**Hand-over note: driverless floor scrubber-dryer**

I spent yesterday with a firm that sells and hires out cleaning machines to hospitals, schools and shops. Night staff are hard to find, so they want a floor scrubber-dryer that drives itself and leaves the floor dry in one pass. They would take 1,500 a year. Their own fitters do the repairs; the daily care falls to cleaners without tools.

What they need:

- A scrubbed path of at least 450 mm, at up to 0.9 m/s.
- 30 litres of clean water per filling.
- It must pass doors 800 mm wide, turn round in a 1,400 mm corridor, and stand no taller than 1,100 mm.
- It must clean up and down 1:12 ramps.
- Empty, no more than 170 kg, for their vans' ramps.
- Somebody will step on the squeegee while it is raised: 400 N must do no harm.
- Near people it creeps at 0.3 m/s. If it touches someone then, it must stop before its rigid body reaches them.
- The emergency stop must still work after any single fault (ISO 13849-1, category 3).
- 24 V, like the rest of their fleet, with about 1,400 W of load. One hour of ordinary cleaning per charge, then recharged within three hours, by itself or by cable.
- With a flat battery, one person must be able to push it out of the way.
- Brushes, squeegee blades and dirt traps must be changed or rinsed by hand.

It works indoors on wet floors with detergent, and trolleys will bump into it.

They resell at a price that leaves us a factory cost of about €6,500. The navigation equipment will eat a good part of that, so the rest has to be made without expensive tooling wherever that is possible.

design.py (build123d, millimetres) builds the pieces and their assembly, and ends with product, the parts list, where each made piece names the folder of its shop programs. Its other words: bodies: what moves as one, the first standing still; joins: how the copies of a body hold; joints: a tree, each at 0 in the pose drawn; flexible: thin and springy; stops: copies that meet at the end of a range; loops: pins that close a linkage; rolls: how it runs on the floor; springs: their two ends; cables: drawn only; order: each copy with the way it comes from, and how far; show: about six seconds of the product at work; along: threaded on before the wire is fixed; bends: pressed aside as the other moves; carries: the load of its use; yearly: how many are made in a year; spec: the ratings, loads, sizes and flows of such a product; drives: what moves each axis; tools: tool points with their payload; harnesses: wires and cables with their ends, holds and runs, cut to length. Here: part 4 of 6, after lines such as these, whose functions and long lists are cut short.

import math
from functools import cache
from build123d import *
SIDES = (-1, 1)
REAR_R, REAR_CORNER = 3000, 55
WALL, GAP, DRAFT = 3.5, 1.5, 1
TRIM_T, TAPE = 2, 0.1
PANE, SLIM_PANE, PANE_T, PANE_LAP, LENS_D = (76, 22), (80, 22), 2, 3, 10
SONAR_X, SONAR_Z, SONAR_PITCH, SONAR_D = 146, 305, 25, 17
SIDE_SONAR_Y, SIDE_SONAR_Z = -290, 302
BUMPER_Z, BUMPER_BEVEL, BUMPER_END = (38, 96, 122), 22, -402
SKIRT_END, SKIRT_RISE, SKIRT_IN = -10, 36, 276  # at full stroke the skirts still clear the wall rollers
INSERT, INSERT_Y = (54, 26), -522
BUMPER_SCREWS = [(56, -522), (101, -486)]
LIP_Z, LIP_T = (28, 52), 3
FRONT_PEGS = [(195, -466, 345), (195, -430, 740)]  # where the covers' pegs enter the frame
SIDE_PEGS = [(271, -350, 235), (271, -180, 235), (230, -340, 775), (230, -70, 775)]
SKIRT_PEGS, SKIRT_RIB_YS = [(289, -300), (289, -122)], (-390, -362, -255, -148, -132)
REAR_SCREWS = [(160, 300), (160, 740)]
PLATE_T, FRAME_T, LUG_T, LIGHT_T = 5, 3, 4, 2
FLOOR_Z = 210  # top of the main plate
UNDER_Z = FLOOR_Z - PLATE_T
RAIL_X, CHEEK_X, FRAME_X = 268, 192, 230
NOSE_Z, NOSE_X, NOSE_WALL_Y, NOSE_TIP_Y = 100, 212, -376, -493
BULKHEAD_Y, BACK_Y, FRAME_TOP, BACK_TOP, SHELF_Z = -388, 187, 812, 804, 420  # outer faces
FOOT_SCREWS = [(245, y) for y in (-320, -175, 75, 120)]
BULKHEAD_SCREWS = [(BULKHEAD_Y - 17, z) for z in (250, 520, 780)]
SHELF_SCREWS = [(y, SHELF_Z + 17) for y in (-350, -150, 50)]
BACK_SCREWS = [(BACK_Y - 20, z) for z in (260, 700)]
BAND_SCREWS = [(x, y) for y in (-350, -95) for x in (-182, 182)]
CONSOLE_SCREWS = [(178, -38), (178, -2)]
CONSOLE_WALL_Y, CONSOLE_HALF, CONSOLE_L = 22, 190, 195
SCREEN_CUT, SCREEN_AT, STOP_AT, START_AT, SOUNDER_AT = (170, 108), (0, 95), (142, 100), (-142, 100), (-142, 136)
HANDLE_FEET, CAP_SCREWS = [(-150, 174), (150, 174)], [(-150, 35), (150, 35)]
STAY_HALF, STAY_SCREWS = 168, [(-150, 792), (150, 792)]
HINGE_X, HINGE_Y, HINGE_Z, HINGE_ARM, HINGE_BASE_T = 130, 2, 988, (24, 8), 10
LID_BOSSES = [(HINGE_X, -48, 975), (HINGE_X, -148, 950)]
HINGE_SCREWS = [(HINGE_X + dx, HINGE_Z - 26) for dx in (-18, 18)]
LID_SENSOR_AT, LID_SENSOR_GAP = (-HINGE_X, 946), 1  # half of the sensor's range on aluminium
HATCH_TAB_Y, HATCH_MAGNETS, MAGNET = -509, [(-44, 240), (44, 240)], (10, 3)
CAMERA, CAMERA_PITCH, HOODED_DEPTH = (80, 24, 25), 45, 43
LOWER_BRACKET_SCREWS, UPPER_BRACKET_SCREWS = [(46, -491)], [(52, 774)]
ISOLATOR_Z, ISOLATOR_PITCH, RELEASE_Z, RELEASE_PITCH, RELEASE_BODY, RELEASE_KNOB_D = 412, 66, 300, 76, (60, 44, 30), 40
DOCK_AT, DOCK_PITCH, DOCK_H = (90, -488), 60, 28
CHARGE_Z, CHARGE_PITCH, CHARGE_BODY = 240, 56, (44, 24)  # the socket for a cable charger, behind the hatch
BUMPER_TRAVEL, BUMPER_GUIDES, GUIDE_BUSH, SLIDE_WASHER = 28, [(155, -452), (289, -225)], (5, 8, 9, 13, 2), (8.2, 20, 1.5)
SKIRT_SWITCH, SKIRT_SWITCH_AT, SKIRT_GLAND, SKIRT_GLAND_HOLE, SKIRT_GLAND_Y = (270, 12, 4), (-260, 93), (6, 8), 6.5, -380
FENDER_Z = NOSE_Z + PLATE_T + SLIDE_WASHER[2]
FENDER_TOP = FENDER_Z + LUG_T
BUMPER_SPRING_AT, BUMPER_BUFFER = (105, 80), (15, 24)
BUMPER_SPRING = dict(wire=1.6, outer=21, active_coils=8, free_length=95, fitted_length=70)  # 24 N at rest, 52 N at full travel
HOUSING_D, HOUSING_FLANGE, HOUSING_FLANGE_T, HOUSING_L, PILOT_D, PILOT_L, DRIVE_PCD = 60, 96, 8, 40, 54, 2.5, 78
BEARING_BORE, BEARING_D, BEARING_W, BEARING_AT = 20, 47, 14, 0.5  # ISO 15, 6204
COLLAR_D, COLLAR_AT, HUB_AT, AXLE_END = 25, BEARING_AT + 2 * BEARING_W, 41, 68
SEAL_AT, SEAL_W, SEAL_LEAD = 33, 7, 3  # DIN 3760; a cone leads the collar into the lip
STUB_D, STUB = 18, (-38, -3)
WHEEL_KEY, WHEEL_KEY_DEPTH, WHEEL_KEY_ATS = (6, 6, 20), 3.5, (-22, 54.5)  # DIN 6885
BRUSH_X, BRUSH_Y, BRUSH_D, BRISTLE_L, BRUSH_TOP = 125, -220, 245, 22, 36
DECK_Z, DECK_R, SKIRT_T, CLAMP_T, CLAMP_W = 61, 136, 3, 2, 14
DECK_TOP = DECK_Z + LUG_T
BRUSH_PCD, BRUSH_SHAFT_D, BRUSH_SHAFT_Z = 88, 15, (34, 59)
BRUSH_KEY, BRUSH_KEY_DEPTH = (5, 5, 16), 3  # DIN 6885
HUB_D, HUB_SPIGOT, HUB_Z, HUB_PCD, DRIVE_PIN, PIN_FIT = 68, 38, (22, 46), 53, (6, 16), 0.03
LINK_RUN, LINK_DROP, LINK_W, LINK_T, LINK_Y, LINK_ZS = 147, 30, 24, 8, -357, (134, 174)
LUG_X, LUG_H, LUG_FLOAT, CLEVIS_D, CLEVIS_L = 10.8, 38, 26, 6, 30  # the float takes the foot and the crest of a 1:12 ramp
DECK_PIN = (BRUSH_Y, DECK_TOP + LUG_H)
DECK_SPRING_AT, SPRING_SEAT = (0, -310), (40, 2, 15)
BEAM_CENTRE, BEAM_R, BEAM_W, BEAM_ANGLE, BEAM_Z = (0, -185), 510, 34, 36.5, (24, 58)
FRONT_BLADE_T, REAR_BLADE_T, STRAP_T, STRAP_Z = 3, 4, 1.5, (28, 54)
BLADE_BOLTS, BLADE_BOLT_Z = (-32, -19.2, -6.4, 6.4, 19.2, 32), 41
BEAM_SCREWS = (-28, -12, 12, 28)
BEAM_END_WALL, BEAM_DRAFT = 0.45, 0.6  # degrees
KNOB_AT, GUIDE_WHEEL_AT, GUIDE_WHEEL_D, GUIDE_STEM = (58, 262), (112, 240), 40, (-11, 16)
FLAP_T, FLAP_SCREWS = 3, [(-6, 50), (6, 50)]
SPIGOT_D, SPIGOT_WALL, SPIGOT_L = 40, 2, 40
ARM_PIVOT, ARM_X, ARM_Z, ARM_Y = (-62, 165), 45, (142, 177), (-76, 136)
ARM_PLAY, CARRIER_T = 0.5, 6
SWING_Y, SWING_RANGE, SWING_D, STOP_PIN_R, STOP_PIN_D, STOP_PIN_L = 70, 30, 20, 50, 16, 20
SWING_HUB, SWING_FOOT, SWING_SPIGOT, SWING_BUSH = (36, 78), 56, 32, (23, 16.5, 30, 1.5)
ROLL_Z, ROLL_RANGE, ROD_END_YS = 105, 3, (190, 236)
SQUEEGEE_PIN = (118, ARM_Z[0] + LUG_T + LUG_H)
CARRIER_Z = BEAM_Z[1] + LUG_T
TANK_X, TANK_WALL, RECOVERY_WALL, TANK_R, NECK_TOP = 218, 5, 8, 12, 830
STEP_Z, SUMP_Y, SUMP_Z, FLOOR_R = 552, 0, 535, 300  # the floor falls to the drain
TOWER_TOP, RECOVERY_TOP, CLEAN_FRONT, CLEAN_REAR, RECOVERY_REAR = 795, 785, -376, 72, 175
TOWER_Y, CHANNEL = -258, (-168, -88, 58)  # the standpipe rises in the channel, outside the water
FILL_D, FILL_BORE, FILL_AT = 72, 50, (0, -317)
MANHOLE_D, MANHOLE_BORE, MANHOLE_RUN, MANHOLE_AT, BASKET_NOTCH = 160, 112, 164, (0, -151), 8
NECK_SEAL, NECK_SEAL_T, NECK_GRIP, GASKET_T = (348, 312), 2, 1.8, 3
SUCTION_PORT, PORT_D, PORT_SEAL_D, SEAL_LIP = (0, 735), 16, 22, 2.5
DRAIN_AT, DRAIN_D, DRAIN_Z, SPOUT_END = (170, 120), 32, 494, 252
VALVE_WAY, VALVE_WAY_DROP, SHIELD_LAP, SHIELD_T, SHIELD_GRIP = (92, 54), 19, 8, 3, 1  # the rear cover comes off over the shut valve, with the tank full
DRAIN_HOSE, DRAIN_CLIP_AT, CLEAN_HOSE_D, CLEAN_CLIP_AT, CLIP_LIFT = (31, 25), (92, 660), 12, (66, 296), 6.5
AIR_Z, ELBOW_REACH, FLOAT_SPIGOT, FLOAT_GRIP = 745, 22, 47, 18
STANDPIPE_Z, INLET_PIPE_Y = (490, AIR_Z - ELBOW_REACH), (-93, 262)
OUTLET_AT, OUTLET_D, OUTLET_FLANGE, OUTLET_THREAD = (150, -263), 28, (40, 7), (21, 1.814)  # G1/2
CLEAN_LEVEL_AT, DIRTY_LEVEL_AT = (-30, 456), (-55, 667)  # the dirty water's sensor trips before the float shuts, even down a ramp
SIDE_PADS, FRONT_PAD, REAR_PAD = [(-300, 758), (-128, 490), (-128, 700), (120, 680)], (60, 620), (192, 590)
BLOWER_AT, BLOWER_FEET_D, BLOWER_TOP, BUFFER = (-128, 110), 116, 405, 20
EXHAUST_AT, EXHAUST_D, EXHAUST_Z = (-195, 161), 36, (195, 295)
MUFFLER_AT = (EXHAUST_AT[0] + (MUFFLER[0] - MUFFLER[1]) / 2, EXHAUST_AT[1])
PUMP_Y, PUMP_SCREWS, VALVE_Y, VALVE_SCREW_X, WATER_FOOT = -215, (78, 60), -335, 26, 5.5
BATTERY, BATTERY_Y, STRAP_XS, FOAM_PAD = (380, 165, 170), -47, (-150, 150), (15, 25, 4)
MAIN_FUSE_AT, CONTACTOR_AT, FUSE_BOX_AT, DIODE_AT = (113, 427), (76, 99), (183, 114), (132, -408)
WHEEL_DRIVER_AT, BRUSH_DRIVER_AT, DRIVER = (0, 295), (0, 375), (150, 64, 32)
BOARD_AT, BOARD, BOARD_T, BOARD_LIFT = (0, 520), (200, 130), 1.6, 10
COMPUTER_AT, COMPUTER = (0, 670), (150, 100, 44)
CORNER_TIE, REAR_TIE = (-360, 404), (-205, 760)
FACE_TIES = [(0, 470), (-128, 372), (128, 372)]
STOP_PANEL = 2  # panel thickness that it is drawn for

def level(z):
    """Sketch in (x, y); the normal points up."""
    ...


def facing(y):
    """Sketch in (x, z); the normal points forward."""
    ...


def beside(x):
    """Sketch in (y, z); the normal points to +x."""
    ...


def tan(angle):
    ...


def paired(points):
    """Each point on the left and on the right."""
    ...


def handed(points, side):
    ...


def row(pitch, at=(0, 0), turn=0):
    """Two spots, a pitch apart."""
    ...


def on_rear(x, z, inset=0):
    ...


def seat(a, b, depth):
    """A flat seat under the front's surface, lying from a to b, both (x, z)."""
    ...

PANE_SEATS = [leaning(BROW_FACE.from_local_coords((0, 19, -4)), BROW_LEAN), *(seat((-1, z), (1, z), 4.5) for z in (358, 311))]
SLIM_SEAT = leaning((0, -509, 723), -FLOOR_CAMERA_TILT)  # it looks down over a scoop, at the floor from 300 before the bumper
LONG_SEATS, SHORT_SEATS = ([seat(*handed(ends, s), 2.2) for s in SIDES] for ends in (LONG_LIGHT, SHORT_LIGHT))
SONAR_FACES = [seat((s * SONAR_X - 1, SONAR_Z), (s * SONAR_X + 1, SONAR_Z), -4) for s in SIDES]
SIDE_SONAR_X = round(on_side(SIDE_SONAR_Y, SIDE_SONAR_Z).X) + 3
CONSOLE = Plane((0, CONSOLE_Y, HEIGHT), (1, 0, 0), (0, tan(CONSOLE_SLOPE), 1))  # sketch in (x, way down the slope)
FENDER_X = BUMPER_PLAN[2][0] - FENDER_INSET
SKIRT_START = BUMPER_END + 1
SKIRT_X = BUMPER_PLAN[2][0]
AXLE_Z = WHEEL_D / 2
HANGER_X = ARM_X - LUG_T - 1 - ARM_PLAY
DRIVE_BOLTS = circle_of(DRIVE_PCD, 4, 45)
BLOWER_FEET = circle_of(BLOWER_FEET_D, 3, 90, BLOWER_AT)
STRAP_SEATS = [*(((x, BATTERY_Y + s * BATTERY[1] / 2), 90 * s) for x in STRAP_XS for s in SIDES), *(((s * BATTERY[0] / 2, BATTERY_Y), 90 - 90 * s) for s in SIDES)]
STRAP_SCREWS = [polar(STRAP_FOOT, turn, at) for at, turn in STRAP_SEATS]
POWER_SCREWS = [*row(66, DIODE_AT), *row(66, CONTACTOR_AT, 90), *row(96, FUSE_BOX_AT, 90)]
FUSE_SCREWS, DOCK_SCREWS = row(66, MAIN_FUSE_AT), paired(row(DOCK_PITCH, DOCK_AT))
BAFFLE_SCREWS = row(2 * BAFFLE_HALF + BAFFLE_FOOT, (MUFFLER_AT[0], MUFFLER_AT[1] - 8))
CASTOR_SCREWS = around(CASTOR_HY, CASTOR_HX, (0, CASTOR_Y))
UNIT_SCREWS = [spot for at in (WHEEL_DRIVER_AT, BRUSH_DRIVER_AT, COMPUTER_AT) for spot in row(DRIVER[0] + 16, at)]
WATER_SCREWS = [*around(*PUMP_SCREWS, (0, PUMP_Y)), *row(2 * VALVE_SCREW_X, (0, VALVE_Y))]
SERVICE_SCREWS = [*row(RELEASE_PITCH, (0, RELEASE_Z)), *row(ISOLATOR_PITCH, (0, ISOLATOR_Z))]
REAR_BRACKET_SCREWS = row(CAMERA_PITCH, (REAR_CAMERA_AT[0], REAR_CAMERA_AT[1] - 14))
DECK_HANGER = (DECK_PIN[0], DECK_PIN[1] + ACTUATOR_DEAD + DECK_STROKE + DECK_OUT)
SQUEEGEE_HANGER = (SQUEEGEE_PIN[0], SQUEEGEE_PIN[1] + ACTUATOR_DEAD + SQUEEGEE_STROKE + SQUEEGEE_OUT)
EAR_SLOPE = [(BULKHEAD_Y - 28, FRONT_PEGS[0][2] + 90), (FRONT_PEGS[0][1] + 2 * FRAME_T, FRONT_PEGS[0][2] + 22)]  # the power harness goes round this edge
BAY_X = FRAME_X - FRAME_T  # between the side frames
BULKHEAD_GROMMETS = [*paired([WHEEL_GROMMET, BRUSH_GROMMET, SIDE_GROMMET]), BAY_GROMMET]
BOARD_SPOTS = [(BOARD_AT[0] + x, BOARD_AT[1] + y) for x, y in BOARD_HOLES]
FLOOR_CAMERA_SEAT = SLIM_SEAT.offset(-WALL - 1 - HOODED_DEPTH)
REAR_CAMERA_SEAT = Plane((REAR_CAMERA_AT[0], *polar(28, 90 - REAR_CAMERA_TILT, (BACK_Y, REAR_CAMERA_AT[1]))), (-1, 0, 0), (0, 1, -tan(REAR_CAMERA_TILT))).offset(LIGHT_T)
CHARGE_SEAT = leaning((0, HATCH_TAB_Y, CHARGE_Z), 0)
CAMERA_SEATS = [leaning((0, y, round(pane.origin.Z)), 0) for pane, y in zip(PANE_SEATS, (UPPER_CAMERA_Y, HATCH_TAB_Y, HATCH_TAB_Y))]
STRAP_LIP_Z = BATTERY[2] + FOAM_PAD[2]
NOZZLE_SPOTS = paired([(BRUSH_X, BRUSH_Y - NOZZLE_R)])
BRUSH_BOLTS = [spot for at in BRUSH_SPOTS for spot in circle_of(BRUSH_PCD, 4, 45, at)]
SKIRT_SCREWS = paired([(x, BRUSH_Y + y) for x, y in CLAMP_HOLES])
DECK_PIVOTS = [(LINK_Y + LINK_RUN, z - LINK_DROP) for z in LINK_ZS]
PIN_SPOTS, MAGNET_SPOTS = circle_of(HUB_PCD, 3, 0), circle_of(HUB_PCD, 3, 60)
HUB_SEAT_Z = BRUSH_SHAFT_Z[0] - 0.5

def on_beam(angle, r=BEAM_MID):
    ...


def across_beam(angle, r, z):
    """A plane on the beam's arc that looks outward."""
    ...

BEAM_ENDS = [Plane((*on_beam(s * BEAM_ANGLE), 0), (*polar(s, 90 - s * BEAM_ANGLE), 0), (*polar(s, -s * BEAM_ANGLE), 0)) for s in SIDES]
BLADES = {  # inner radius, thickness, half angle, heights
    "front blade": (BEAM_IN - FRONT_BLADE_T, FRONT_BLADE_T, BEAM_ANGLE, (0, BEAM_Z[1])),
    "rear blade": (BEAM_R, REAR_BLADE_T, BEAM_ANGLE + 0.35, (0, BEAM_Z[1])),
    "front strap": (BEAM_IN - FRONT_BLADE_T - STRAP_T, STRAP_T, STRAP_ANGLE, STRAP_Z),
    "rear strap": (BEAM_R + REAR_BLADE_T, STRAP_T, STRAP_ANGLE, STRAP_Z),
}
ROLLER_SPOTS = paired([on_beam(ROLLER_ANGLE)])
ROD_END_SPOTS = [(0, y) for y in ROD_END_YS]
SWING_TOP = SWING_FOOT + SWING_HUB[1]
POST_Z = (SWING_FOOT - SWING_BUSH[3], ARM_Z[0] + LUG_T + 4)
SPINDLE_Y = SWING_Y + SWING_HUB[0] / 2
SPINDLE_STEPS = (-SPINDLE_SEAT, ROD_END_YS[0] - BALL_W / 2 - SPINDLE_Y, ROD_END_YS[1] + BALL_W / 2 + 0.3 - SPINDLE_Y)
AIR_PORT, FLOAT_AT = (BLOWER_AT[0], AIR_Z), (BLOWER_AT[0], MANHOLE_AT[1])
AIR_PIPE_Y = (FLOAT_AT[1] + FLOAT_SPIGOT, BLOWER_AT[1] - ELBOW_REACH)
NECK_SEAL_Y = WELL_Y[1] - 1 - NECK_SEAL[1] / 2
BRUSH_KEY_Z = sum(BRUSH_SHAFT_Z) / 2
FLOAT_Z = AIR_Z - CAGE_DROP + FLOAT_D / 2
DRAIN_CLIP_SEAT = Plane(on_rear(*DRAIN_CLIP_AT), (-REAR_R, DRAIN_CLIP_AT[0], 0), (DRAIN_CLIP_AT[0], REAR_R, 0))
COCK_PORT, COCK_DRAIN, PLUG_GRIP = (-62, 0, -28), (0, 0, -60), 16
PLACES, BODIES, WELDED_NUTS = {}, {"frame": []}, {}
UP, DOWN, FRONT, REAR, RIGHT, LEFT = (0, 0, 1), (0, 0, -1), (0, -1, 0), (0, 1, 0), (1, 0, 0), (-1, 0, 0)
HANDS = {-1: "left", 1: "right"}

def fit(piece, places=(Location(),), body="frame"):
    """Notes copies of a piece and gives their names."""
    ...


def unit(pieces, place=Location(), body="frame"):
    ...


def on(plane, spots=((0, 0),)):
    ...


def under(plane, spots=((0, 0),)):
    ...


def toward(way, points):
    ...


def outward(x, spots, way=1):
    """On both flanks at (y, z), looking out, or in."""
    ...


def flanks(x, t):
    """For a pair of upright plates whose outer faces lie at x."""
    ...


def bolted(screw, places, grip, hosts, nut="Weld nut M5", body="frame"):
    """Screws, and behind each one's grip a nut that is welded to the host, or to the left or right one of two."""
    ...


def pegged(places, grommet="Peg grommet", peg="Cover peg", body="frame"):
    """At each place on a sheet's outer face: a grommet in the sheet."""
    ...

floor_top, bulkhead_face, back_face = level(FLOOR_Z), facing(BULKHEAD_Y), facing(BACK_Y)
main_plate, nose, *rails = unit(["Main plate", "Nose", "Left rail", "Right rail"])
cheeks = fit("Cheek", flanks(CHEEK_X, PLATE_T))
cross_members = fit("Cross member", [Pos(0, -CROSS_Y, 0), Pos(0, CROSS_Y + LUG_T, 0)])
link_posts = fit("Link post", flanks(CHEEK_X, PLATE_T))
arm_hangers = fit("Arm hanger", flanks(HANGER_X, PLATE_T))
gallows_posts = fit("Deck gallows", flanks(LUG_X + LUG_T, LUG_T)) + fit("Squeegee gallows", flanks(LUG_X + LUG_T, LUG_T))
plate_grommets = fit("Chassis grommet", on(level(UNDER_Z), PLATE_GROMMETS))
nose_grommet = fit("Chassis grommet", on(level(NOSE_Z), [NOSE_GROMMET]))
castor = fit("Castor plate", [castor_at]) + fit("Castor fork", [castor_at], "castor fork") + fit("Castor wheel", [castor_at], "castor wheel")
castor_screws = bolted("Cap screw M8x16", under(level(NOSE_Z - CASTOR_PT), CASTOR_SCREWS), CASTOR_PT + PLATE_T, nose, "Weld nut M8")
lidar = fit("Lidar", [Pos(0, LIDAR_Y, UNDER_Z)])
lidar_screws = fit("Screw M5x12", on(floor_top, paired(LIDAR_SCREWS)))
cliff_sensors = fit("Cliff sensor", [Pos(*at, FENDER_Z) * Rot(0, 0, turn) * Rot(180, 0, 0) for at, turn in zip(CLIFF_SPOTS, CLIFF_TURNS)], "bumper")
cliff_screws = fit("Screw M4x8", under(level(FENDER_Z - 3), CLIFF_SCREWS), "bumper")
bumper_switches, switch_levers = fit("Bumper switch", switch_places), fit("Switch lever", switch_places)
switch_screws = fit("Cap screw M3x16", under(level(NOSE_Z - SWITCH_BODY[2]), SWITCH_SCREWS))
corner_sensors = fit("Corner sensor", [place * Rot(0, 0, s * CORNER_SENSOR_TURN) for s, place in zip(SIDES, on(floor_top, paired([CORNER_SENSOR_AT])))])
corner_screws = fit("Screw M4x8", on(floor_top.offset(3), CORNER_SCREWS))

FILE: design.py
def fit_drive(s):
    face, wheel = Plane((s * CHEEK_X, 0, AXLE_Z), UP, (s, 0, 0)), f"{HANDS[s]} wheel"
    bearings = on(face, [(0, 0, BEARING_AT), (0, 0, BEARING_AT + BEARING_W)])
    return dict(
        motor=[*fit("Drive gearbox", on(face)), *fit("Drive motor", [face.location * Rot(0, 0, 45 * s - 45)]), *unit(["Drive brake", "Drive encoder"], face.location), *fit("Drive output", on(face), wheel)],
        housing=fit("Bearing housing", on(face)), outer=fit("Bearing outer ring", bearings), inner=fit("Bearing inner ring", bearings, wheel),
        bore_clip=fit("Bore circlip", on(face.offset(COLLAR_AT))), seal=fit("Lip seal", on(face.offset(SEAL_AT))),
        axle=fit("Axle", on(face), wheel), shaft_clip=fit("Shaft circlip", on(face.offset(BEARING_AT - 1.2)), wheel),
        keys=fit("Axle key", on(face, [(d / 2 - WHEEL_KEY_DEPTH, 0, z) for d, z in zip((STUB_D, BEARING_BORE), WHEEL_KEY_ATS)]), wheel),
        bolts=fit("Cap screw M8x25", on(face.offset(HOUSING_FLANGE_T), DRIVE_BOLTS)),
        wheel=unit(["Wheel centre", "Tyre"], face.location, wheel),
        washer=fit("Washer M8", on(face.offset(AXLE_END + 0.5)), wheel), screw=fit("Screw M8x16", on(face.offset(AXLE_END + 2.5)), wheel))


def fit_brush(s):
    axis, brush = Plane((s * BRUSH_X, BRUSH_Y, 0)), f"{HANDS[s]} brush"
    return dict(
        motor=unit(["Brush gearbox", "Brush motor"], axis.location, "deck") + fit("Brush shaft", on(axis), brush),
        key=fit("Brush key", on(axis, [(BRUSH_SHAFT_D / 2 - BRUSH_KEY_DEPTH, 0, BRUSH_KEY_Z)]), brush), hub=fit("Brush hub", on(axis), brush),
        pins=fit("Driving pin", on(axis.offset(HUB_Z[1] - DRIVE_PIN[1]), PIN_SPOTS), brush), magnets=fit("Magnet", on(axis.offset(BRUSH_TOP), MAGNET_SPOTS), brush),
        washer=fit("Washer M6", under(axis.offset(HUB_SEAT_Z)), brush), screw=fit("Screw M6x12", under(axis.offset(HUB_SEAT_Z - 1.6)), brush),
        disc=unit(["Brush back", "Brush ring", "Bristles"], axis.location, brush))


def fit_pivot(s, x, at, lug_t, lug_body, eye_body, bush="Pivot bush", play=0):
    """A shoulder screw, locked in a lug whose face lies at x, and the bush that turns on it."""
    face = Plane((s * x, *at), z_dir=(s, 0, 0))
    return dict(bush=fit(bush, under(face.offset(1 + play)), eye_body), pin=fit("Pivot screw", on(face), lug_body), nut=fit("Nut M8", under(face.offset(-lug_t)), lug_body))


def fit_link(s, tier):
    body, root, tip = f"{HANDS[s]} {('lower', 'upper')[tier]} link", (LINK_Y, LINK_ZS[tier]), DECK_PIVOTS[tier]
    x = s * (CHEEK_X + 1)
    return dict(body=body, side=s, root=(x + s * LINK_T / 2, *root), tip=(x + s * LINK_T / 2, *tip), bar=fit("Link", on(Plane((x, *root), (0, LINK_RUN, -LINK_DROP), (s, 0, 0))), body),
                front=fit_pivot(s, CHEEK_X, root, PLATE_T, "frame", body), rear=fit_pivot(s, CHEEK_X, tip, LUG_T, "deck", body))


def fit_lift(name, actuator, hanger, pin, turn, carried):
    ends = ((hanger, "frame"), (pin, carried))
    return dict(lugs=fit("Clevis lug", [Pos(0, pin[0], pin[1] - LUG_H) * place for place in flanks(LUG_X + LUG_T, LUG_T)], carried),
                actuator=fit(actuator, [Pos(0, *hanger) * Rot(0, 0, turn)], f"{name} actuator") + fit(f"{actuator} rod", [Pos(0, *pin)], f"{name} rod"),
                pins=[fit("Clevis screw", on(beside(-CLEVIS_L / 2), [at]), body)[0] for at, body in ends],
                nuts=[fit("Lock nut M5", under(beside(-CLEVIS_L / 2), [at]), body)[0] for at, body in ends])


drives, brushes = [fit_drive(s) for s in SIDES], [fit_brush(s) for s in SIDES]
links = [fit_link(s, tier) for s in SIDES for tier in (0, 1)]
deck_plate, splash_skirt = unit(["Deck plate", "Splash skirt"], body="deck")
uprights = fit("Deck upright", flanks(CHEEK_X, LUG_T), "deck")
skirt_clamps = fit("Skirt clamp", [Pos(0, BRUSH_Y, DECK_TOP + SKIRT_T) * Rot(0, 0, turn) for turn in (0, 180)], "deck")
clamp_screws = fit("Screw M4x10", on(level(DECK_TOP + SKIRT_T + CLAMP_T), SKIRT_SCREWS), "deck")
brush_bolts = fit("Screw M6x12", under(level(DECK_Z), BRUSH_BOLTS), "deck")
nozzles, nozzle_nuts = fit("Nozzle", on(level(DECK_TOP), NOZZLE_SPOTS), "deck"), fit("Nozzle nut", under(level(DECK_Z), NOZZLE_SPOTS), "deck")
lower_seat, upper_seat = fit("Lower spring seat", on(level(DECK_TOP), [DECK_SPRING_AT]), "deck"), fit("Upper spring seat", under(level(UNDER_Z), [DECK_SPRING_AT]))
deck_spring = fit("Deck spring", on(level(DECK_TOP), [DECK_SPRING_AT]))
deck_lift = fit_lift("deck", "Long actuator", DECK_HANGER, DECK_PIN, 0, "deck")

lift_arm = fit("Lift arm", body="arm")[0]
swing_post, post_collar = fit("Swing post", [Pos(0, SWING_Y, 0)], "arm"), fit("Post collar", [Pos(0, SWING_Y, ARM_Z[0] - CARRIER_T)], "arm")
stop_pin = fit("Stop pin", [Pos(0, SWING_Y + STOP_PIN_R, ARM_Z[0] + LUG_T - STOP_PIN_L)], "arm")
arm_pivots = [fit_pivot(s, HANGER_X, ARM_PIVOT, PLATE_T, "frame", "arm", "Arm bush", ARM_PLAY) for s in SIDES]
squeegee_lift = fit_lift("squeegee", "Actuator", SQUEEGEE_HANGER, SQUEEGEE_PIN, 180, "arm")
post_end = fit("Washer M8", toward(DOWN, [(0, SWING_Y, POST_Z[0])]), "arm") + fit("Screw M8x16", toward(DOWN, [(0, SWING_Y, POST_Z[0] - 2)]), "arm")
carrier, beam, squeegee_plate, front_blade, rear_blade, front_strap, rear_strap = unit(
    ["Carrier", "Squeegee beam", "Squeegee plate", "Front blade", "Rear blade", "Front strap", "Rear strap"], body="squeegee")
swing_hub, quadrant = fit("Swing hub", [Pos(0, SWING_Y, SWING_FOOT)], "swing"), fit("Quadrant", [Pos(0, SWING_Y, SWING_TOP - CARRIER_T)], "swing")
swing_bushes = fit("Swing bush", [Pos(0, SWING_Y, SWING_TOP), *toward(DOWN, [(0, SWING_Y, SWING_FOOT)])], "swing")
roll_axis = Plane((0, SPINDLE_Y, ROLL_Z), RIGHT, REAR)
roll_spindle, roll_stop = fit("Roll spindle", on(roll_axis), "swing"), fit("Roll stop", body="swing")
spindle_end = fit("Washer M8", on(roll_axis.offset(SPINDLE_STEPS[2])), "swing") + fit("Screw M8x16", on(roll_axis.offset(SPINDLE_STEPS[2] + 2)), "swing")
rod_ends = fit("Rod end", on(level(ROLL_Z), ROD_END_SPOTS), "squeegee")
pitch_nuts = [fit("Thin nut M16", places, "squeegee") for places in (on(level(CARRIER_Z + CARRIER_T), ROD_END_SPOTS), under(level(CARRIER_Z), ROD_END_SPOTS))]
end_flaps = fit("End flap", [end.location for end in BEAM_ENDS], "squeegee")
flap_screws = fit("Screw M4x16", [place for end in BEAM_ENDS for place in on(end.offset(FLAP_T), FLAP_SCREWS)], "squeegee")
flap_nuts = fit("Lock nut M4", [under(end.offset((z - BEAM_Z[1]) * tan(BEAM_DRAFT) - BEAM_R * tan(BEAM_END_WALL)), [(x, z)])[0] for end in BEAM_ENDS for x, z in FLAP_SCREWS], "squeegee")
spigot = fit("Spigot", [Pos(*on_beam(0), CARRIER_Z)], "squeegee")
hose_cuff = fit("Hose cuff", [Pos(*on_beam(0), CARRIER_Z + SPIGOT_L)], "squeegee")
beam_screws = fit("Long tapping screw", on(level(CARRIER_Z), [on_beam(a) for a in BEAM_SCREWS]), "squeegee")
blade_bolts = fit("Coach bolt M5x50", [under(across_beam(a, BLADES["front strap"][0] - 0.04, BLADE_BOLT_Z))[0] for a in BLADE_BOLTS], "squeegee")  # the flat heads bridge the strap's hollow
blade_nuts = fit("Wing nut M5", [across_beam(a, BLADES["rear strap"][0] + STRAP_T, BLADE_BOLT_Z).location for a in BLADE_BOLTS], "squeegee")
rollers = [fit("Wall roller", [Pos(*spot, CARRIER_Z)], f"{HANDS[s]} roller")[0] for s, spot in zip(SIDES, ROLLER_SPOTS)]
roller_screws = bolted("Roller screw", on(level(CARRIER_Z), ROLLER_SPOTS), LUG_T, squeegee_plate, "Stainless weld nut", "squeegee")
guides = [fit("Guide fork", [place], "squeegee") + fit("Guide wheel", [place], f"{HANDS[s]} guide wheel") for s, place in zip(SIDES, on(level(BEAM_Z[1]), paired([GUIDE_WHEEL_AT])))]
height_nuts = [fit("Thin nut M8", places, "squeegee") for places in (under(level(BEAM_Z[1]), paired([GUIDE_WHEEL_AT])), on(level(CARRIER_Z), paired([GUIDE_WHEEL_AT])))]
knobs = bolted("Star knob", on(level(CARRIER_Z + CARRIER_T), paired([KNOB_AT])), CARRIER_T + LUG_T, squeegee_plate, "Stainless weld nut", "squeegee")

battery = fit("Battery", [Pos(0, BATTERY_Y, FLOOR_Z)])
battery_straps = fit("Battery strap", [Pos(*at, FLOOR_Z) * Rot(0, 0, turn) for at, turn in STRAP_SEATS])
foam_pads = fit("Foam pad", [place * under(level(STRAP_LIP_Z), [(-15, 0)])[0] for place in PLACES["Battery strap"]])
strap_screws = fit("Screw M5x8", on(floor_top.offset(LIGHT_T), STRAP_SCREWS))
power_parts = diode, contactor, fuse_box = [fit(name, [Pos(*at, FLOOR_Z) * Rot(0, 0, turn)])[0]
                                            for name, at, turn in (("Charge diode", DIODE_AT, 0), ("Contactor", CONTACTOR_AT, 90), ("Fuse box", FUSE_BOX_AT, 0))]
power_screws = fit("Screw M5x8", on(floor_top.offset(3), POWER_SCREWS))
buffers = fit("Rubber mount", on(floor_top, BLOWER_FEET))
blower = fit("Blower", [Pos(*BLOWER_AT, 0)])
blower_hose = fit("Blower hose", [Pos(*BLOWER_AT, BLOWER_TOP)])
exhaust_hose = fit("Exhaust hose", [Pos(*EXHAUST_AT, EXHAUST_Z[0])])
muffler, exhaust_baffle = fit("Muffler", under(level(UNDER_Z), [MUFFLER_AT])), fit("Exhaust baffle")
baffle_screws = fit("Screw M5x8", under(level(UNDER_Z - LIGHT_T), BAFFLE_SCREWS))
blower_screws = fit("Screw M6x12", under(level(UNDER_Z), BLOWER_FEET))

*side_frames, bulkhead, shelf, rear_frame, handle_stay, console_bracket, lower_bracket, upper_bracket = unit(
    ["Left frame", "Right frame", "Bulkhead", "Shelf", "Rear frame", "Handle stay", "Console bracket", "Lower camera bracket", "Upper camera bracket"])
foot_screws = fit("Screw M5x8", on(floor_top.offset(FRAME_T), paired(FOOT_SCREWS)))
bulkhead_screws, back_screws = (bolted("Screw M5x10", outward(FRAME_X, spots), 2 * FRAME_T, host) for spots, host in ((BULKHEAD_SCREWS, bulkhead), (BACK_SCREWS, rear_frame)))
shelf_screws = bolted("Screw M5x10", outward(BAY_X - FRAME_T, SHELF_SCREWS, -1), 2 * FRAME_T, side_frames)
console_screws = bolted("Screw M5x10", on(level(FRAME_TOP + FRAME_T), paired(CONSOLE_SCREWS)), 2 * FRAME_T, side_frames)
stay_screws = bolted("Screw M5x10", under(back_face, STAY_SCREWS), 2 * FRAME_T, handle_stay)
lower_bracket_screws = fit("Screw M5x8", on(floor_top.offset(LIGHT_T), paired(LOWER_BRACKET_SCREWS)))
upper_bracket_screws = bolted("Screw M5x10", on(bulkhead_face.offset(LIGHT_T), paired(UPPER_BRACKET_SCREWS)), LIGHT_T + FRAME_T, bulkhead)
cameras = fit("Depth camera", [back.location for back in CAMERA_SEATS]) + fit("Floor camera", on(FLOOR_CAMERA_SEAT)) + fit("Rear camera", on(REAR_CAMERA_SEAT))
camera_screws = [fit("Screw M3x6", under(back.offset(-LIGHT_T), row(CAMERA_PITCH))) for back in (*CAMERA_SEATS, FLOOR_CAMERA_SEAT, REAR_CAMERA_SEAT)]
rear_bracket = fit("Rear camera bracket")
rear_bracket_screws = bolted("Screw M5x10", under(back_face.offset(-LIGHT_T), REAR_BRACKET_SCREWS), LIGHT_T + FRAME_T, rear_frame)
bulkhead_grommets = fit("Frame grommet", under(bulkhead_face, BULKHEAD_GROMMETS))
ear_top, ear_tip = (Vector(FRAME_X - FRAME_T / 2, *at) for at in EAR_SLOPE)
edge_guards = fit("Edge guard", [Plane((ear_top + ear_tip) / 2, RIGHT, (ear_tip - ear_top).cross(Vector(RIGHT))).location, Plane((REAR_TIE[0] + 10, BACK_Y - FRAME_T / 2, BACK_TOP), REAR, UP).location])
electronics = wheel_driver, brush_driver, computer = [fit(name, on(bulkhead_face, [at]))[0] for name, at in (("Wheel driver", WHEEL_DRIVER_AT), ("Brush driver", BRUSH_DRIVER_AT), ("Computer", COMPUTER_AT))]
unit_screws = bolted("Screw M5x10", on(bulkhead_face.offset(3), UNIT_SCREWS), 3 + FRAME_T, bulkhead)
standoffs = fit("Standoff", on(bulkhead_face, BOARD_SPOTS))
board = fit("Controller board", on(bulkhead_face.offset(BOARD_LIFT), [BOARD_AT]))
board_screws = fit("Screw M3x6", on(bulkhead_face.offset(BOARD_LIFT + BOARD_T), BOARD_SPOTS))
water_parts = pump, water_valve = fit("Pump", [Pos(0, PUMP_Y, SHELF_Z - FRAME_T)]) + fit("Water valve", [Pos(0, VALVE_Y, SHELF_Z - FRAME_T)])
water_studs = fit("Clinch stud", under(level(SHELF_Z), WATER_SCREWS))
water_nuts = fit("Lock nut M4", under(level(SHELF_Z - FRAME_T - WATER_FOOT), WATER_SCREWS))
docks = [unit(["Dock block", "Dock contact"], place) for place in under(level(UNDER_Z), paired([DOCK_AT]))]
dock_screws = fit("Screw M5x8", under(level(UNDER_Z - 3), DOCK_SCREWS))
charge_socket = fit("Charge socket", on(CHARGE_SEAT))
charge_screws, charge_nuts = fit("Screw M4x12", on(CHARGE_SEAT.offset(3), row(CHARGE_PITCH))), fit("Lock nut M4", under(CHARGE_SEAT.offset(-LIGHT_T), row(CHARGE_PITCH)))
main_fuse = fit("Main fuse", on(back_face.offset(FRAME_T), [MAIN_FUSE_AT]))[0]
fuse_screws = bolted("Screw M5x10", on(back_face.offset(FRAME_T + 3), FUSE_SCREWS), 3 + FRAME_T, rear_frame)
brake_release = [fit(name, under(back_face, [(0, RELEASE_Z)]), body)[0] for name, body in (("Brake release", "frame"), ("Release knob", "release knob"))]
main_switch = fit("Main switch", under(back_face, [(0, ISOLATOR_Z)]))
service_screws = bolted("Screw M5x10", under(back_face.offset(-3), SERVICE_SCREWS), 3 + FRAME_T, rear_frame)

clean_tank, recovery_tank = unit(["Clean tank", "Recovery tank"])
side_pads = [fit("Tank pad", toward((s, 0, 0), [(s * BAY_X, *at) for at in SIDE_PADS])) for s in SIDES]
front_pads, rear_pads = fit("Tank pad", on(bulkhead_face.offset(-FRAME_T), paired([FRONT_PAD]))), fit("Tank pad", under(back_face.offset(FRAME_T), paired([REAR_PAD])))
clean_seal, clean_sensor = fit("Port seal", under(facing(CLEAN_REAR - TANK_WALL), [CLEAN_LEVEL_AT])), fit("Level sensor", under(facing(CLEAN_REAR + SEAL_LIP), [CLEAN_LEVEL_AT]))
dirty_seal, dirty_sensor = fit("Long port seal", under(facing(RECOVERY_REAR - RECOVERY_WALL), [DIRTY_LEVEL_AT])), fit("Long level sensor", under(facing(RECOVERY_REAR + SEAL_LIP), [DIRTY_LEVEL_AT]))
tank_boss, tank_cock, strainer = unit(["Tank boss", "Tank cock", "Strainer"], Pos(*OUTLET_AT, SHELF_Z - OUTLET_FLANGE[1]))
clean_clip_seat = Plane((FRAME_X, *CLEAN_CLIP_AT), UP, RIGHT)
clean_clip, clean_clip_screw = fit("Small hose clip", on(clean_clip_seat)), bolted("Screw M5x10", on(clean_clip_seat.offset(3)), 3 + FRAME_T, side_frames)
hose_plug = fit("Hose plug", toward(REAR, [(FRAME_X + CLIP_LIFT + CLEAN_HOSE_D / 2, CLEAN_CLIP_AT[0] - PLUG_GRIP, CLEAN_CLIP_AT[1])]))
tank_seal, inlet_sleeve = fit("Tank seal", under(facing(CHANNEL[2] - RECOVERY_WALL), [AIR_PORT])), fit("Inlet sleeve", under(facing(RECOVERY_REAR), [SUCTION_PORT]))
standpipe = fit("Standpipe", [Pos(*BLOWER_AT, STANDPIPE_Z[0])])
air_elbow, air_pipe = fit("Air elbow", [Pos(*BLOWER_AT, AIR_Z)]), fit("Air pipe", under(facing(AIR_PIPE_Y[0]), [AIR_PORT]))
float_valve = fit("Float valve", [Pos(*FLOAT_AT, AIR_Z)]) + fit("Float ball", [Pos(*FLOAT_AT, FLOAT_Z)], "float")
float_cuff = fit("Float cuff", under(facing(AIR_PIPE_Y[0] - FLOAT_GRIP), [AIR_PORT]))
inlet_pipe = fit("Inlet pipe", under(facing(INLET_PIPE_Y[0]), [SUCTION_PORT]))
elbow = fit("Suction elbow", [Pos(SUCTION_PORT[0], INLET_PIPE_Y[1], SUCTION_PORT[1])])
drain_spout, drain_valve = fit("Drain spout", [Pos(*DRAIN_AT, SUMP_Z)]), fit("Drain valve", [Pos(DRAIN_AT[0], SPOUT_END, DRAIN_Z)])
drain_seal = fit("Drain seal", under(facing(SPOUT_END), [(DRAIN_AT[0], DRAIN_Z)]))
drain_shield = fit("Drain shield", under(Plane(on_rear(DRAIN_AT[0], DRAIN_Z - VALVE_WAY_DROP, WALL + 2 * TAPE), UP, (DRAIN_AT[0], REAR_R, 0))))
drain_hose, drain_clip = fit("Drain hose"), fit("Hose clip", on(DRAIN_CLIP_SEAT))
drain_clip_bolt = fit("Screw M5x16", on(DRAIN_CLIP_SEAT.offset(3))) + fit("Lock nut M5", under(DRAIN_CLIP_SEAT.offset(-WALL)))
neck_seal = fit("Neck seal", [Pos(0, NECK_SEAL_Y, FRAME_TOP + WALL)])
fill_cap = fit("Fill cap", [Pos(*FILL_AT, NECK_TOP)])
basket, cover_gasket = unit(["Debris basket", "Cover gasket"], Pos(*MANHOLE_AT, NECK_TOP))
tank_cover = fit("Tank cover", [Pos(*MANHOLE_AT, NECK_TOP + GASKET_T)])

front_cover, hatch, rear_cover, rear_band, band, rear_cap = unit(["Front cover", "Hatch", "Rear cover", "Rear band", "Band", "Rear cap"])
side_covers, skirts = unit(["Left side cover", "Right side cover"]), unit(["Left skirt", "Right skirt"], body="bumper")
face_trim = [*unit(["Left trim", "Right trim", "Left corner window", "Right corner window"]),
             *fit("Camera window", on(PANE_SEATS[0].offset(TAPE))), *fit("Grey window", on(PANE_SEATS[2].offset(TAPE))), *fit("Slim window", on(SLIM_SEAT.offset(TAPE))),
             *fit("Long diffuser", [p.offset(TAPE).location for p in LONG_SEATS]), *fit("Short diffuser", [p.offset(TAPE).location for p in SHORT_SEATS])]
lens_window, lens_cover = unit(["Lens window", "Lens cover"], PANE_SEATS[1].offset(TAPE).location)
light_bars = fit("Long light bar", [p.location for p in LONG_SEATS]) + fit("Short light bar", [p.location for p in SHORT_SEATS])
front_sonars = fit("Sonar", [place for face in SONAR_FACES for place in on(face, row(SONAR_PITCH))])
side_sonars = fit("Sonar", outward(SIDE_SONAR_X, [(SIDE_SONAR_Y, SIDE_SONAR_Z)]))
tie_mounts = fit("Tie mount", [under(seat((x - 1, z), (x + 1, z), WALL + (2.5 if x else 1) * TAPE))[0] for x, z in FACE_TIES])
hatch_magnets = fit("Magnet", on(facing(HATCH_TAB_Y), HATCH_MAGNETS))
front_grommets, front_pegs = pegged(toward(FRONT, paired(FRONT_PEGS)))
side_grommets, side_pegs = zip(*(pegged(toward((s, 0, 0), [(s * x, y, z) for x, y, z in SIDE_PEGS])) for s in SIDES))
rear_screws = bolted("Screw M5x12", under(back_face.offset(-WALL), paired(REAR_SCREWS)), WALL + FRAME_T, rear_frame)
band_screws = bolted("Screw M5x12", on(level(FRAME_TOP + WALL), BAND_SCREWS), WALL + FRAME_T, side_frames)

skirt_lips = fit("Skirt lip", [Plane((s * (SKIRT_X - WALL - 2 * TAPE), (SKIRT_START + SKIRT_END) / 2, sum(LIP_Z) / 2), REAR, (-s, 0, -tan(1.5))).location for s in SIDES], "bumper")
skirt_grommets, skirt_pegs = zip(*(pegged(on(level(FENDER_TOP), handed(SKIRT_PEGS, s)), "Skirt grommet", "Skirt peg", "bumper") for s in SIDES))

bumper, bumper_lip, bumper_carrier = unit(["Bumper", "Bumper lip", "Bumper carrier"], body="bumper")
bumper_insert = fit("Bumper insert", [Pos(0, INSERT_Y, BUMPER_Z[2] - PANE_T + TAPE)], "bumper")
bumper_screws = fit("Black screw M4x8", on(level(FENDER_TOP + WALL), paired(BUMPER_SCREWS)), "bumper")
slide_washers = fit("Slide washer", on(level(NOSE_Z + PLATE_T), paired(BUMPER_GUIDES)), "bumper")
keeper_washers = fit("Slide washer", on(level(FENDER_Z - GUIDE_BUSH[2] + GUIDE_BUSH[4]), paired(BUMPER_GUIDES[1:])), "bumper")  # they bridge the rails' wide slots from below
skirt_switches = fit("Skirt switch", [Plane((s * FENDER_X, *SKIRT_SWITCH_AT), REAR, (s, 0, 0)).location for s in SIDES], "bumper")
bumper_bushes = fit("Bumper bush", under(level(FENDER_Z - GUIDE_BUSH[2] + GUIDE_BUSH[4]), paired(BUMPER_GUIDES)), "bumper")
guide_screws = fit("Cap screw M5x16", under(level(FENDER_Z - GUIDE_BUSH[2]), paired(BUMPER_GUIDES)), "bumper")
spring_places = on(facing(NOSE_TIP_Y), paired([BUMPER_SPRING_AT]))
nose_buffers, bumper_springs = fit("Bumper buffer", spring_places), fit("Bumper spring", spring_places)
fender_buffers = fit("Bumper buffer", under(facing(NOSE_TIP_Y - BUMPER_SPRING["fitted_length"]), paired([BUMPER_SPRING_AT])), "bumper")

lid = fit("Lid", body="lid")
hinges = [fit("Hinge base", [place]) + fit("Hinge arm", [place], "lid") for place in on(level(HINGE_Z), paired([(HINGE_X, HINGE_Y)]))]
lid_screws = fit("Long tapping screw", toward(DOWN, [(x, y, z - HINGE_ARM[1]) for x, y, z in paired(LID_BOSSES)]), "lid")
hinge_screws = fit("Screw M5x12", under(facing(CONSOLE_WALL_Y + FRAME_T), paired(HINGE_SCREWS)))
lid_sensor = fit("Lid sensor", under(facing(CONSOLE_WALL_Y + FRAME_T), [LID_SENSOR_AT]))
lid_sensor_nut = fit("Lid sensor nut", on(facing(CONSOLE_WALL_Y), [LID_SENSOR_AT]))
screen = fit("Screen", on(CONSOLE, [SCREEN_AT]))
stop_body, stop_contacts = unit(["Stop button", "Stop button contacts"], *on(CONSOLE, [STOP_AT]))
stop_head = fit("Stop button head", on(CONSOLE, [STOP_AT]), "stop head")
start_button = fit("Start button", on(CONSOLE, [START_AT]))[0]
sounder = fit("Sounder", on(CONSOLE, [SOUNDER_AT]))[0]
panel_nuts = [fit(name, on(CONSOLE.offset(STOP_PANEL - WALL), [at]))[0] for name, at in (("Stop button nut", STOP_AT), ("Start button nut", START_AT), ("Sounder nut", SOUNDER_AT))]
cap_screws = bolted("Screw M5x12", on(CONSOLE, CAP_SCREWS), WALL + FRAME_T, console_bracket)
handle = fit("Handle", on(CONSOLE, [(0, HANDLE_FEET[0][1])]))
handle_screws = bolted("Cap screw M6x25", on(CONSOLE.offset(8), HANDLE_FEET), 8 + WALL + 2 * FRAME_T, handle_stay, "Weld nut M6")


# Order of assembly
def place_of(name):
    piece, _, number = name.rpartition("-")
    return Plane(PLACES[piece][int(number) - 1])


def listed(names):
    return [names] if isinstance(names, str) else list(names)


def put(names, way=None, travel=30):
    return [{"put": listed(names), **({"from": [round(v, 4) for v in way], "travel": travel} if way else {})}]


def steer(names, *moves):
    return [{"put": listed(names), "path": moves}]


def insert(names, travel=20, way=1):
    """Each copy comes along its own axis; those that come the same way share a step."""
    steps = {}
    for name in listed(names):
        steps.setdefault(tuple(round(way * v, 4) + 0.0 for v in place_of(name).z_dir), []).append(name)
    return [put(group, axis, travel)[0] for axis, group in steps.items()]


def aside(name, *steps):
    return [{"group": name, "steps": [step for some in steps for step in some]}]


def nutted(sheet):
    return put(sheet) + insert(WELDED_NUTS[sheet], 8)


def joined(kind, host, names):
    return [[name, *listed(host), kind] for name in listed(names)]


def drive_steps(s, d):
    out, back, name = (s, 0, 0), (-s, 0, 0), f"{HANDS[s]} wheel bearing"
    return [*steer(d["motor"], (-3 * s, 0, 0), (0, 0, -150)),
            *aside(name, put(d["housing"]), *(put(rings, out, 45) for rings in zip(d["outer"], d["inner"])), put(d["bore_clip"], out, 15), put(d["seal"], out, 10),
                   put(d["axle"], out, 85), put(d["shaft_clip"], back, 45), put(d["keys"], UP, 5)),
            *put("@" + name, out, 45), *insert(d["bolts"], 30), *put(d["wheel"], out, 60), *insert(d["washer"]), *insert(d["screw"])]


def hub_steps(s, b):
    name = f"{HANDS[s]} brush hub"
    return [*put(b["key"], RIGHT, 10), *aside(name, put(b["hub"]), put(b["pins"] + b["magnets"], DOWN)), *put("@" + name, DOWN, 35), *insert(b["washer"]), *insert(b["screw"])]


def link_steps(link):
    return [*aside(link["body"], put(link["bar"]), insert(link["front"]["bush"] + link["rear"]["bush"])), *put("@" + link["body"], (link["side"], 0, 0)),
            *insert(link["rear"]["pin"], 25), *insert(link["rear"]["nut"], 10)]


def hinge(name, base, moves, at, axis=RIGHT, **more):
    return {"name": name, "type": "hinge", "on": base, "moves": moves, "at": at, "axis": axis, **more}


def slide(name, base, moves, at, axis, reach, **more):
    return {"name": name, "type": "slide", "on": base, "moves": moves, "at": at, "axis": axis, "range": reach, **more}


ORDER = [
    *put(main_plate), *put(gallows_posts, UP), *aside("nose", nutted(nose)), *put("@nose", DOWN), *put(cross_members + arm_hangers + upper_seat, DOWN), *put(cheeks, DOWN, 170),
    *put(link_posts, DOWN, 110), *put(rails[0], LEFT), *put(rails[1], RIGHT),
    *put(plate_grommets + nose_grommet, UP, 12), *put(castor, DOWN), *(steer(name, (0, 0, -18), (x, 0, 0), (0, 0, -90))[0] for name, (x, _) in zip(castor_screws, CASTOR_SCREWS)),
    *aside("squeegee arm", put(lift_arm), put(post_collar + stop_pin, DOWN), put(swing_post, DOWN), put(squeegee_lift["lugs"], UP, 40), *(insert(p["bush"], 12) for p in arm_pivots),
           aside("squeegee carrier", put(swing_hub), put(roll_spindle, REAR), put(quadrant, UP), put(roll_stop, REAR, 95), insert(swing_bushes), *(put(end, REAR, 75) for end in rod_ends), *map(insert, spindle_end),
                 put(pitch_nuts[0], DOWN, 40), put(carrier, DOWN), put(pitch_nuts[1], DOWN)), put("@squeegee carrier", DOWN, 90), *map(insert, post_end)),
    *put("@squeegee arm", REAR, 300), *(step for p in arm_pivots for step in insert(p["pin"], 25) + insert(p["nut"], 10)),
    *(step for s, d in zip(SIDES, drives) for step in drive_steps(s, d)),
    *steer(squeegee_lift["actuator"], (0, -35, 0), (0, 0, 250)), *insert(squeegee_lift["pins"], 45), *insert(squeegee_lift["nuts"], 12),
    *aside("brush deck", put(deck_plate), put(uprights + deck_lift["lugs"] + lower_seat, UP), put(splash_skirt, UP, 160), put(skirt_clamps, UP), insert(clamp_screws + nozzles),
           insert(nozzle_nuts), put(deck_spring, UP), put(deck_lift["actuator"], UP), insert(deck_lift["pins"][1], 42), insert(deck_lift["nuts"][1], 12),
           *(put(b["motor"], UP, 40) for b in brushes), insert(brush_bolts), *(hub_steps(s, b) for s, b in zip(SIDES, brushes)), *map(link_steps, links)),
    *put("@brush deck", DOWN, 300), *(step for link in links for step in insert(link["front"]["pin"], 100) + insert(link["front"]["nut"], 10)),
    *insert(deck_lift["pins"][0], 42), *insert(deck_lift["nuts"][0], 12),
    *put(lidar, FRONT, 150), *insert(lidar_screws), *(step for dock in docks for step in put(dock, DOWN)), *insert(corner_sensors), *insert(dock_screws + corner_screws + nose_buffers),
    *(step for pair in zip(bumper_switches, switch_levers) for step in put(pair, DOWN)), *insert(switch_screws),
    *aside("fender", put(bumper_carrier), insert([*skirt_grommets[0], *skirt_grommets[1], *fender_buffers, *cliff_sensors, *skirt_switches], 10), insert(cliff_screws),
           aside("shell", put(bumper), put(bumper_lip, DOWN), put(bumper_insert, UP)), put("@shell", UP, 90), insert(bumper_screws)),
    *insert(bumper_springs + slide_washers), *put("@fender", FRONT, 450), *put(keeper_washers, DOWN, 15), *insert(bumper_bushes), *insert(guide_screws),
    *aside("lower cameras", put(lower_bracket), insert(cameras[1:3] + charge_socket), insert(camera_screws[1] + camera_screws[2] + charge_screws, 13), insert(charge_nuts, 10)),
    *put("@lower cameras", UP), *insert(lower_bracket_screws),
    *put(power_parts + battery, UP), *insert(power_screws),
    *(step for k, (strap, foam) in enumerate(zip(battery_straps, foam_pads), 1) for step in aside(f"strap {k}", put(strap), insert(foam, 10)) + put(f"@strap {k}", UP, 180)), *insert(strap_screws, 10),
    *aside("suction", put(blower), put(buffers, DOWN)), *put("@suction", UP), *insert(blower_screws, 15), *put(exhaust_hose, DOWN, 110),
    *aside("exhaust", put(exhaust_baffle), put(muffler, UP, 55)), *put("@exhaust", DOWN), *insert(baffle_screws),
    *(step for hand, frame in zip(HANDS.values(), side_frames) for step in aside(f"{hand} wall", nutted(frame)) + put(f"@{hand} wall", UP, 50)), *insert(foot_screws),
    *insert([*front_grommets, *side_grommets[0], *side_grommets[1], *clean_clip, edge_guards[0]], 10), *insert(clean_clip_screw), *put(hose_plug, REAR),
    *aside("electronics", nutted(bulkhead), put(front_pads, REAR), put(bulkhead_grommets + electronics + standoffs, FRONT), insert(unit_screws + board), insert(board_screws),
           aside("upper cameras", put(upper_bracket), insert(cameras[::3]), insert(camera_screws[0] + camera_screws[3], 8)), put("@upper cameras", FRONT), insert(upper_bracket_screws, 10)),
    *put("@electronics", UP, 620), *insert(bulkhead_screws, 10),
    *aside("face", put(front_cover), put([*face_trim, lens_window], FRONT), insert(lens_cover), put(light_bars + tie_mounts, REAR), insert(front_pegs), insert(front_sonars)), *put("@face", FRONT, 150),
    *aside("water shelf", put(shelf), put(water_studs, UP), put(water_parts, DOWN), insert(water_nuts, 10)), *steer("@water shelf", (0, 0, 100), (0, 600, 0)), *insert(shelf_screws),
    *insert(side_pads[0] + side_pads[1], 10, -1),
    *aside("clean water", put(clean_tank), put(tank_boss, DOWN), insert(clean_seal), insert(clean_sensor, 25)), *steer("@clean water", (0, 0, OUTLET_FLANGE[1] + 1), (0, 600, 0)),
    *steer([tank_cock, strainer], (0, 0, -45), (0, 25, 0), (160, 0, 0)), *put(blower_hose, UP),
    *aside("dirty water", put(recovery_tank), put(drain_spout, DOWN), insert(inlet_sleeve, 55), put(inlet_pipe, REAR, 280),
           insert(tank_seal + dirty_seal), insert(dirty_sensor, 25), aside("air duct", put(air_elbow), put(standpipe, DOWN), put(air_pipe, FRONT)), put("@air duct", REAR, 300),
           aside("shut-off", put(float_valve), put(float_cuff, REAR)), steer("@shut-off", (0, -FLOAT_GRIP - 1, 0), (-FLOAT_AT[0], 0, 0), (0, 0, 220))),
    *steer("@dirty water", (0, 0, 17), (0, 480, 0)),
    *aside("rear panel", nutted(rear_frame), put([*rear_pads, main_fuse], FRONT), put(brake_release, REAR), insert([*main_switch, edge_guards[1]], 40),
           aside("rear eye", put(rear_bracket), insert(cameras[4]), insert(camera_screws[4], 8)), put("@rear eye", REAR), insert(service_screws + fuse_screws + rear_bracket_screws)),
    *put("@rear panel", REAR, 130), *insert(back_screws, 10),
    *aside("stay", nutted(handle_stay)), *put("@stay", UP, 50), *insert(stay_screws),
    *aside("bridge", nutted(console_bracket), insert(lid_sensor), insert(lid_sensor_nut)), *put("@bridge", UP), *insert(console_screws),
    *put(band, UP, 130), *insert(band_screws), *put(neck_seal, UP, 120),
    *put([basket, *fill_cap], UP, 160), *aside("tank lid", put(tank_cover), put(cover_gasket, DOWN)), *put("@tank lid", UP),
    *aside("top", put(lid), *(put(pair, DOWN) for pair in hinges), insert(lid_screws, 15)), *put("@top", UP, 100), *insert(hinge_screws, 13),
    *aside("console", put(rear_cap), insert([*screen, start_button, sounder], 35), put([stop_body, *stop_head], tuple(CONSOLE.z_dir)), insert(panel_nuts, 32, -1), insert(stop_contacts, 10, -1)),
    *put("@console", tuple(CONSOLE.z_dir), 280), *insert(cap_screws + handle), *insert(handle_screws),
    *put(drain_shield, REAR, 40), *aside("drain", put(drain_valve), put(drain_seal, FRONT)), *put("@drain", REAR),
    *aside("tail", put(rear_cover), put(rear_band, REAR, 280), insert(drain_clip), *map(insert, drain_clip_bolt)), *put("@tail", REAR, 300), *insert(rear_screws, 60), *put(elbow, REAR, 80),
    *steer(drain_hose, (0, 0, -26), (2, 60, 0)),
    *(step for s, cover, sonar, pegs in zip(SIDES, side_covers, side_sonars, side_pegs)
      for step in aside(f"{HANDS[s]} flank", put(cover), insert([sonar, *pegs])) + put(f"@{HANDS[s]} flank", (s, 0, 0), 90)),
    *aside("service hatch", put(hatch), put(hatch_magnets, REAR)), *put("@service hatch", FRONT, 50),
    *(step for b in brushes for step in put(b["disc"], DOWN, 32)),
    *(step for s, skirt, lip, pegs in zip(SIDES, skirts, skirt_lips, skirt_pegs)
      for step in aside(f"{HANDS[s]} skirt", put(skirt), insert([lip, *pegs], 12)) + steer(f"@{HANDS[s]} skirt", (0, 0, 14), (60 * s, 0, 0))),
    *aside("squeegee bar", nutted(squeegee_plate), put(spigot, UP),
           aside("squeegee core", put(beam), insert(end_flaps), insert(flap_screws), *(steer(nut, tuple(place_of(nut).z_dir * 10), (0, 0, 20)) for nut in flap_nuts)),
           put("@squeegee core", DOWN), insert(beam_screws), put([front_blade, rear_blade], DOWN, 60), put([front_strap, rear_strap], DOWN, 60),
           insert(blade_bolts, 52), insert(blade_nuts), put(rollers, UP), insert(roller_screws, 45),
           *(aside(f"{hand} guide", put(pair), put(nut, UP)) + put(f"@{hand} guide", DOWN) for hand, pair, nut in zip(HANDS.values(), guides, height_nuts[0])), insert(height_nuts[1])),
    *put("@squeegee bar", DOWN, 60), *insert(knobs + hose_cuff, 30),
]

JOINS = [
    *joined("weld", main_plate, [nose, *rails, *cheeks, *cross_members, *link_posts, *arm_hangers, *gallows_posts, *upper_seat]), *joined("weld", nose, link_posts + rails),  # MAG fillets
    *(join for cheek in cheeks for join in joined("weld", cheek, cross_members)),
    *joined("weld", deck_plate, uprights + deck_lift["lugs"] + lower_seat), *joined("weld", lift_arm, swing_post + post_collar + stop_pin + squeegee_lift["lugs"]),  # TIG
    *joined("weld", swing_hub, roll_spindle + quadrant), *joined("weld", squeegee_plate, spigot),  # TIG
    *joined("weld", roll_spindle, roll_stop),  # TIG, on the face away from the journal
    *(join for sheet, nuts in WELDED_NUTS.items() for join in joined("weld", sheet, nuts)),  # projection welds
    *([grommet, sheet, "snap"] for grommet, sheet in zip(front_grommets, side_frames * 2)),
    *([grommet, sheet, "snap"] for grommets, rail, frame in zip(side_grommets, rails, side_frames) for grommet, sheet in zip(grommets, (rail, rail, frame, frame))),
    *([peg, grommet, "snap"] for peg, grommet in zip(sum(side_pegs, front_pegs), sum(side_grommets, front_grommets))),
    *(join for grommet, peg in zip(sum(skirt_grommets, []), sum(skirt_pegs, [])) for join in ([grommet, bumper_carrier, "snap"], [peg, grommet, "snap"])),
    *([fitting, seal, "snap"] for fitting, seal in zip(clean_sensor + dirty_sensor, clean_seal + dirty_seal)), *joined("snap", clean_tank, clean_seal + fill_cap),
    *joined("weld", clean_tank, tank_boss), *joined("weld", recovery_tank, drain_spout + inlet_sleeve), *joined("weld", inlet_sleeve, inlet_pipe),  # spin weld and socket fusion
    *joined("snap", main_plate, plate_grommets), *joined("snap", nose, nose_grommet), *joined("snap", bulkhead, bulkhead_grommets), *joined("snap", recovery_tank, tank_seal + dirty_seal),
    *(join for d in drives for join in joined("press", d["housing"], d["outer"] + d["seal"]) + joined("press", d["axle"], d["inner"])
      + joined("snap", d["housing"], d["bore_clip"]) + joined("snap", d["axle"], d["shaft_clip"])),
    *(join for b in brushes for join in joined("press", b["hub"], b["pins"]) + joined("glue", b["hub"], b["magnets"]) + joined("magnet", b["disc"][1], b["magnets"])),
    *(join for link in links for join in joined("press", link["bar"], link["front"]["bush"] + link["rear"]["bush"])),
    *joined("press", lift_arm, [p["bush"][0] for p in arm_pivots]), *joined("press", swing_hub, swing_bushes), *joined("press", spigot, hose_cuff), *joined("press", shelf, water_studs),
    *joined("rests", shelf, clean_tank), *joined("rests", clean_tank, recovery_tank), *joined("rests", recovery_tank, [basket, cover_gasket]),
    *joined("press", tank_seal, air_pipe), *joined("press", drain_spout, drain_shield), *joined("press", inlet_pipe, elbow), *joined("press", float_cuff, air_pipe + float_valve[:1]),  # pulled off by hand
    *joined("press", drain_valve, drain_hose), *joined("clamp", drain_clip, drain_hose), *joined("clamp", clean_clip, hose_plug), *joined("press", blower, exhaust_hose), *joined("glue", exhaust_baffle, muffler),
    *joined("glue", air_elbow, standpipe + air_pipe), *joined("glue", lens_window, lens_cover),  # solvent cement
    *joined("press", blower_hose, blower + standpipe), *joined("glue", tank_cover, cover_gasket), *joined("glue", band, neck_seal),
    *([contact, base, "press"] for base, contact in docks),  # the contacts come moulded into their blocks
    *(join for sheet, pads in zip([*side_frames, bulkhead, rear_frame], [*side_pads, front_pads, rear_pads]) for join in joined("glue", sheet, pads)),
    *([foam, strap, "glue"] for foam, strap in zip(foam_pads, battery_straps)),
    *joined("glue", front_cover, [*face_trim, lens_window, *light_bars, *front_sonars, *tie_mounts]), *joined("glue", rear_cover, rear_band), *joined("glue", rear_cap, screen),  # sealing tape
    *([a, b, "glue"] for a, b in zip(side_sonars + skirt_lips, side_covers + skirts)), *joined("glue", bumper, [bumper_lip, *bumper_insert]), *joined("glue", bumper_carrier, skirt_switches),
    *([guard, sheet, "clamp"] for guard, sheet in zip(edge_guards, (side_frames[1], rear_frame))), *joined("glue", hatch, hatch_magnets), *joined("magnet", lower_bracket, hatch_magnets),
]
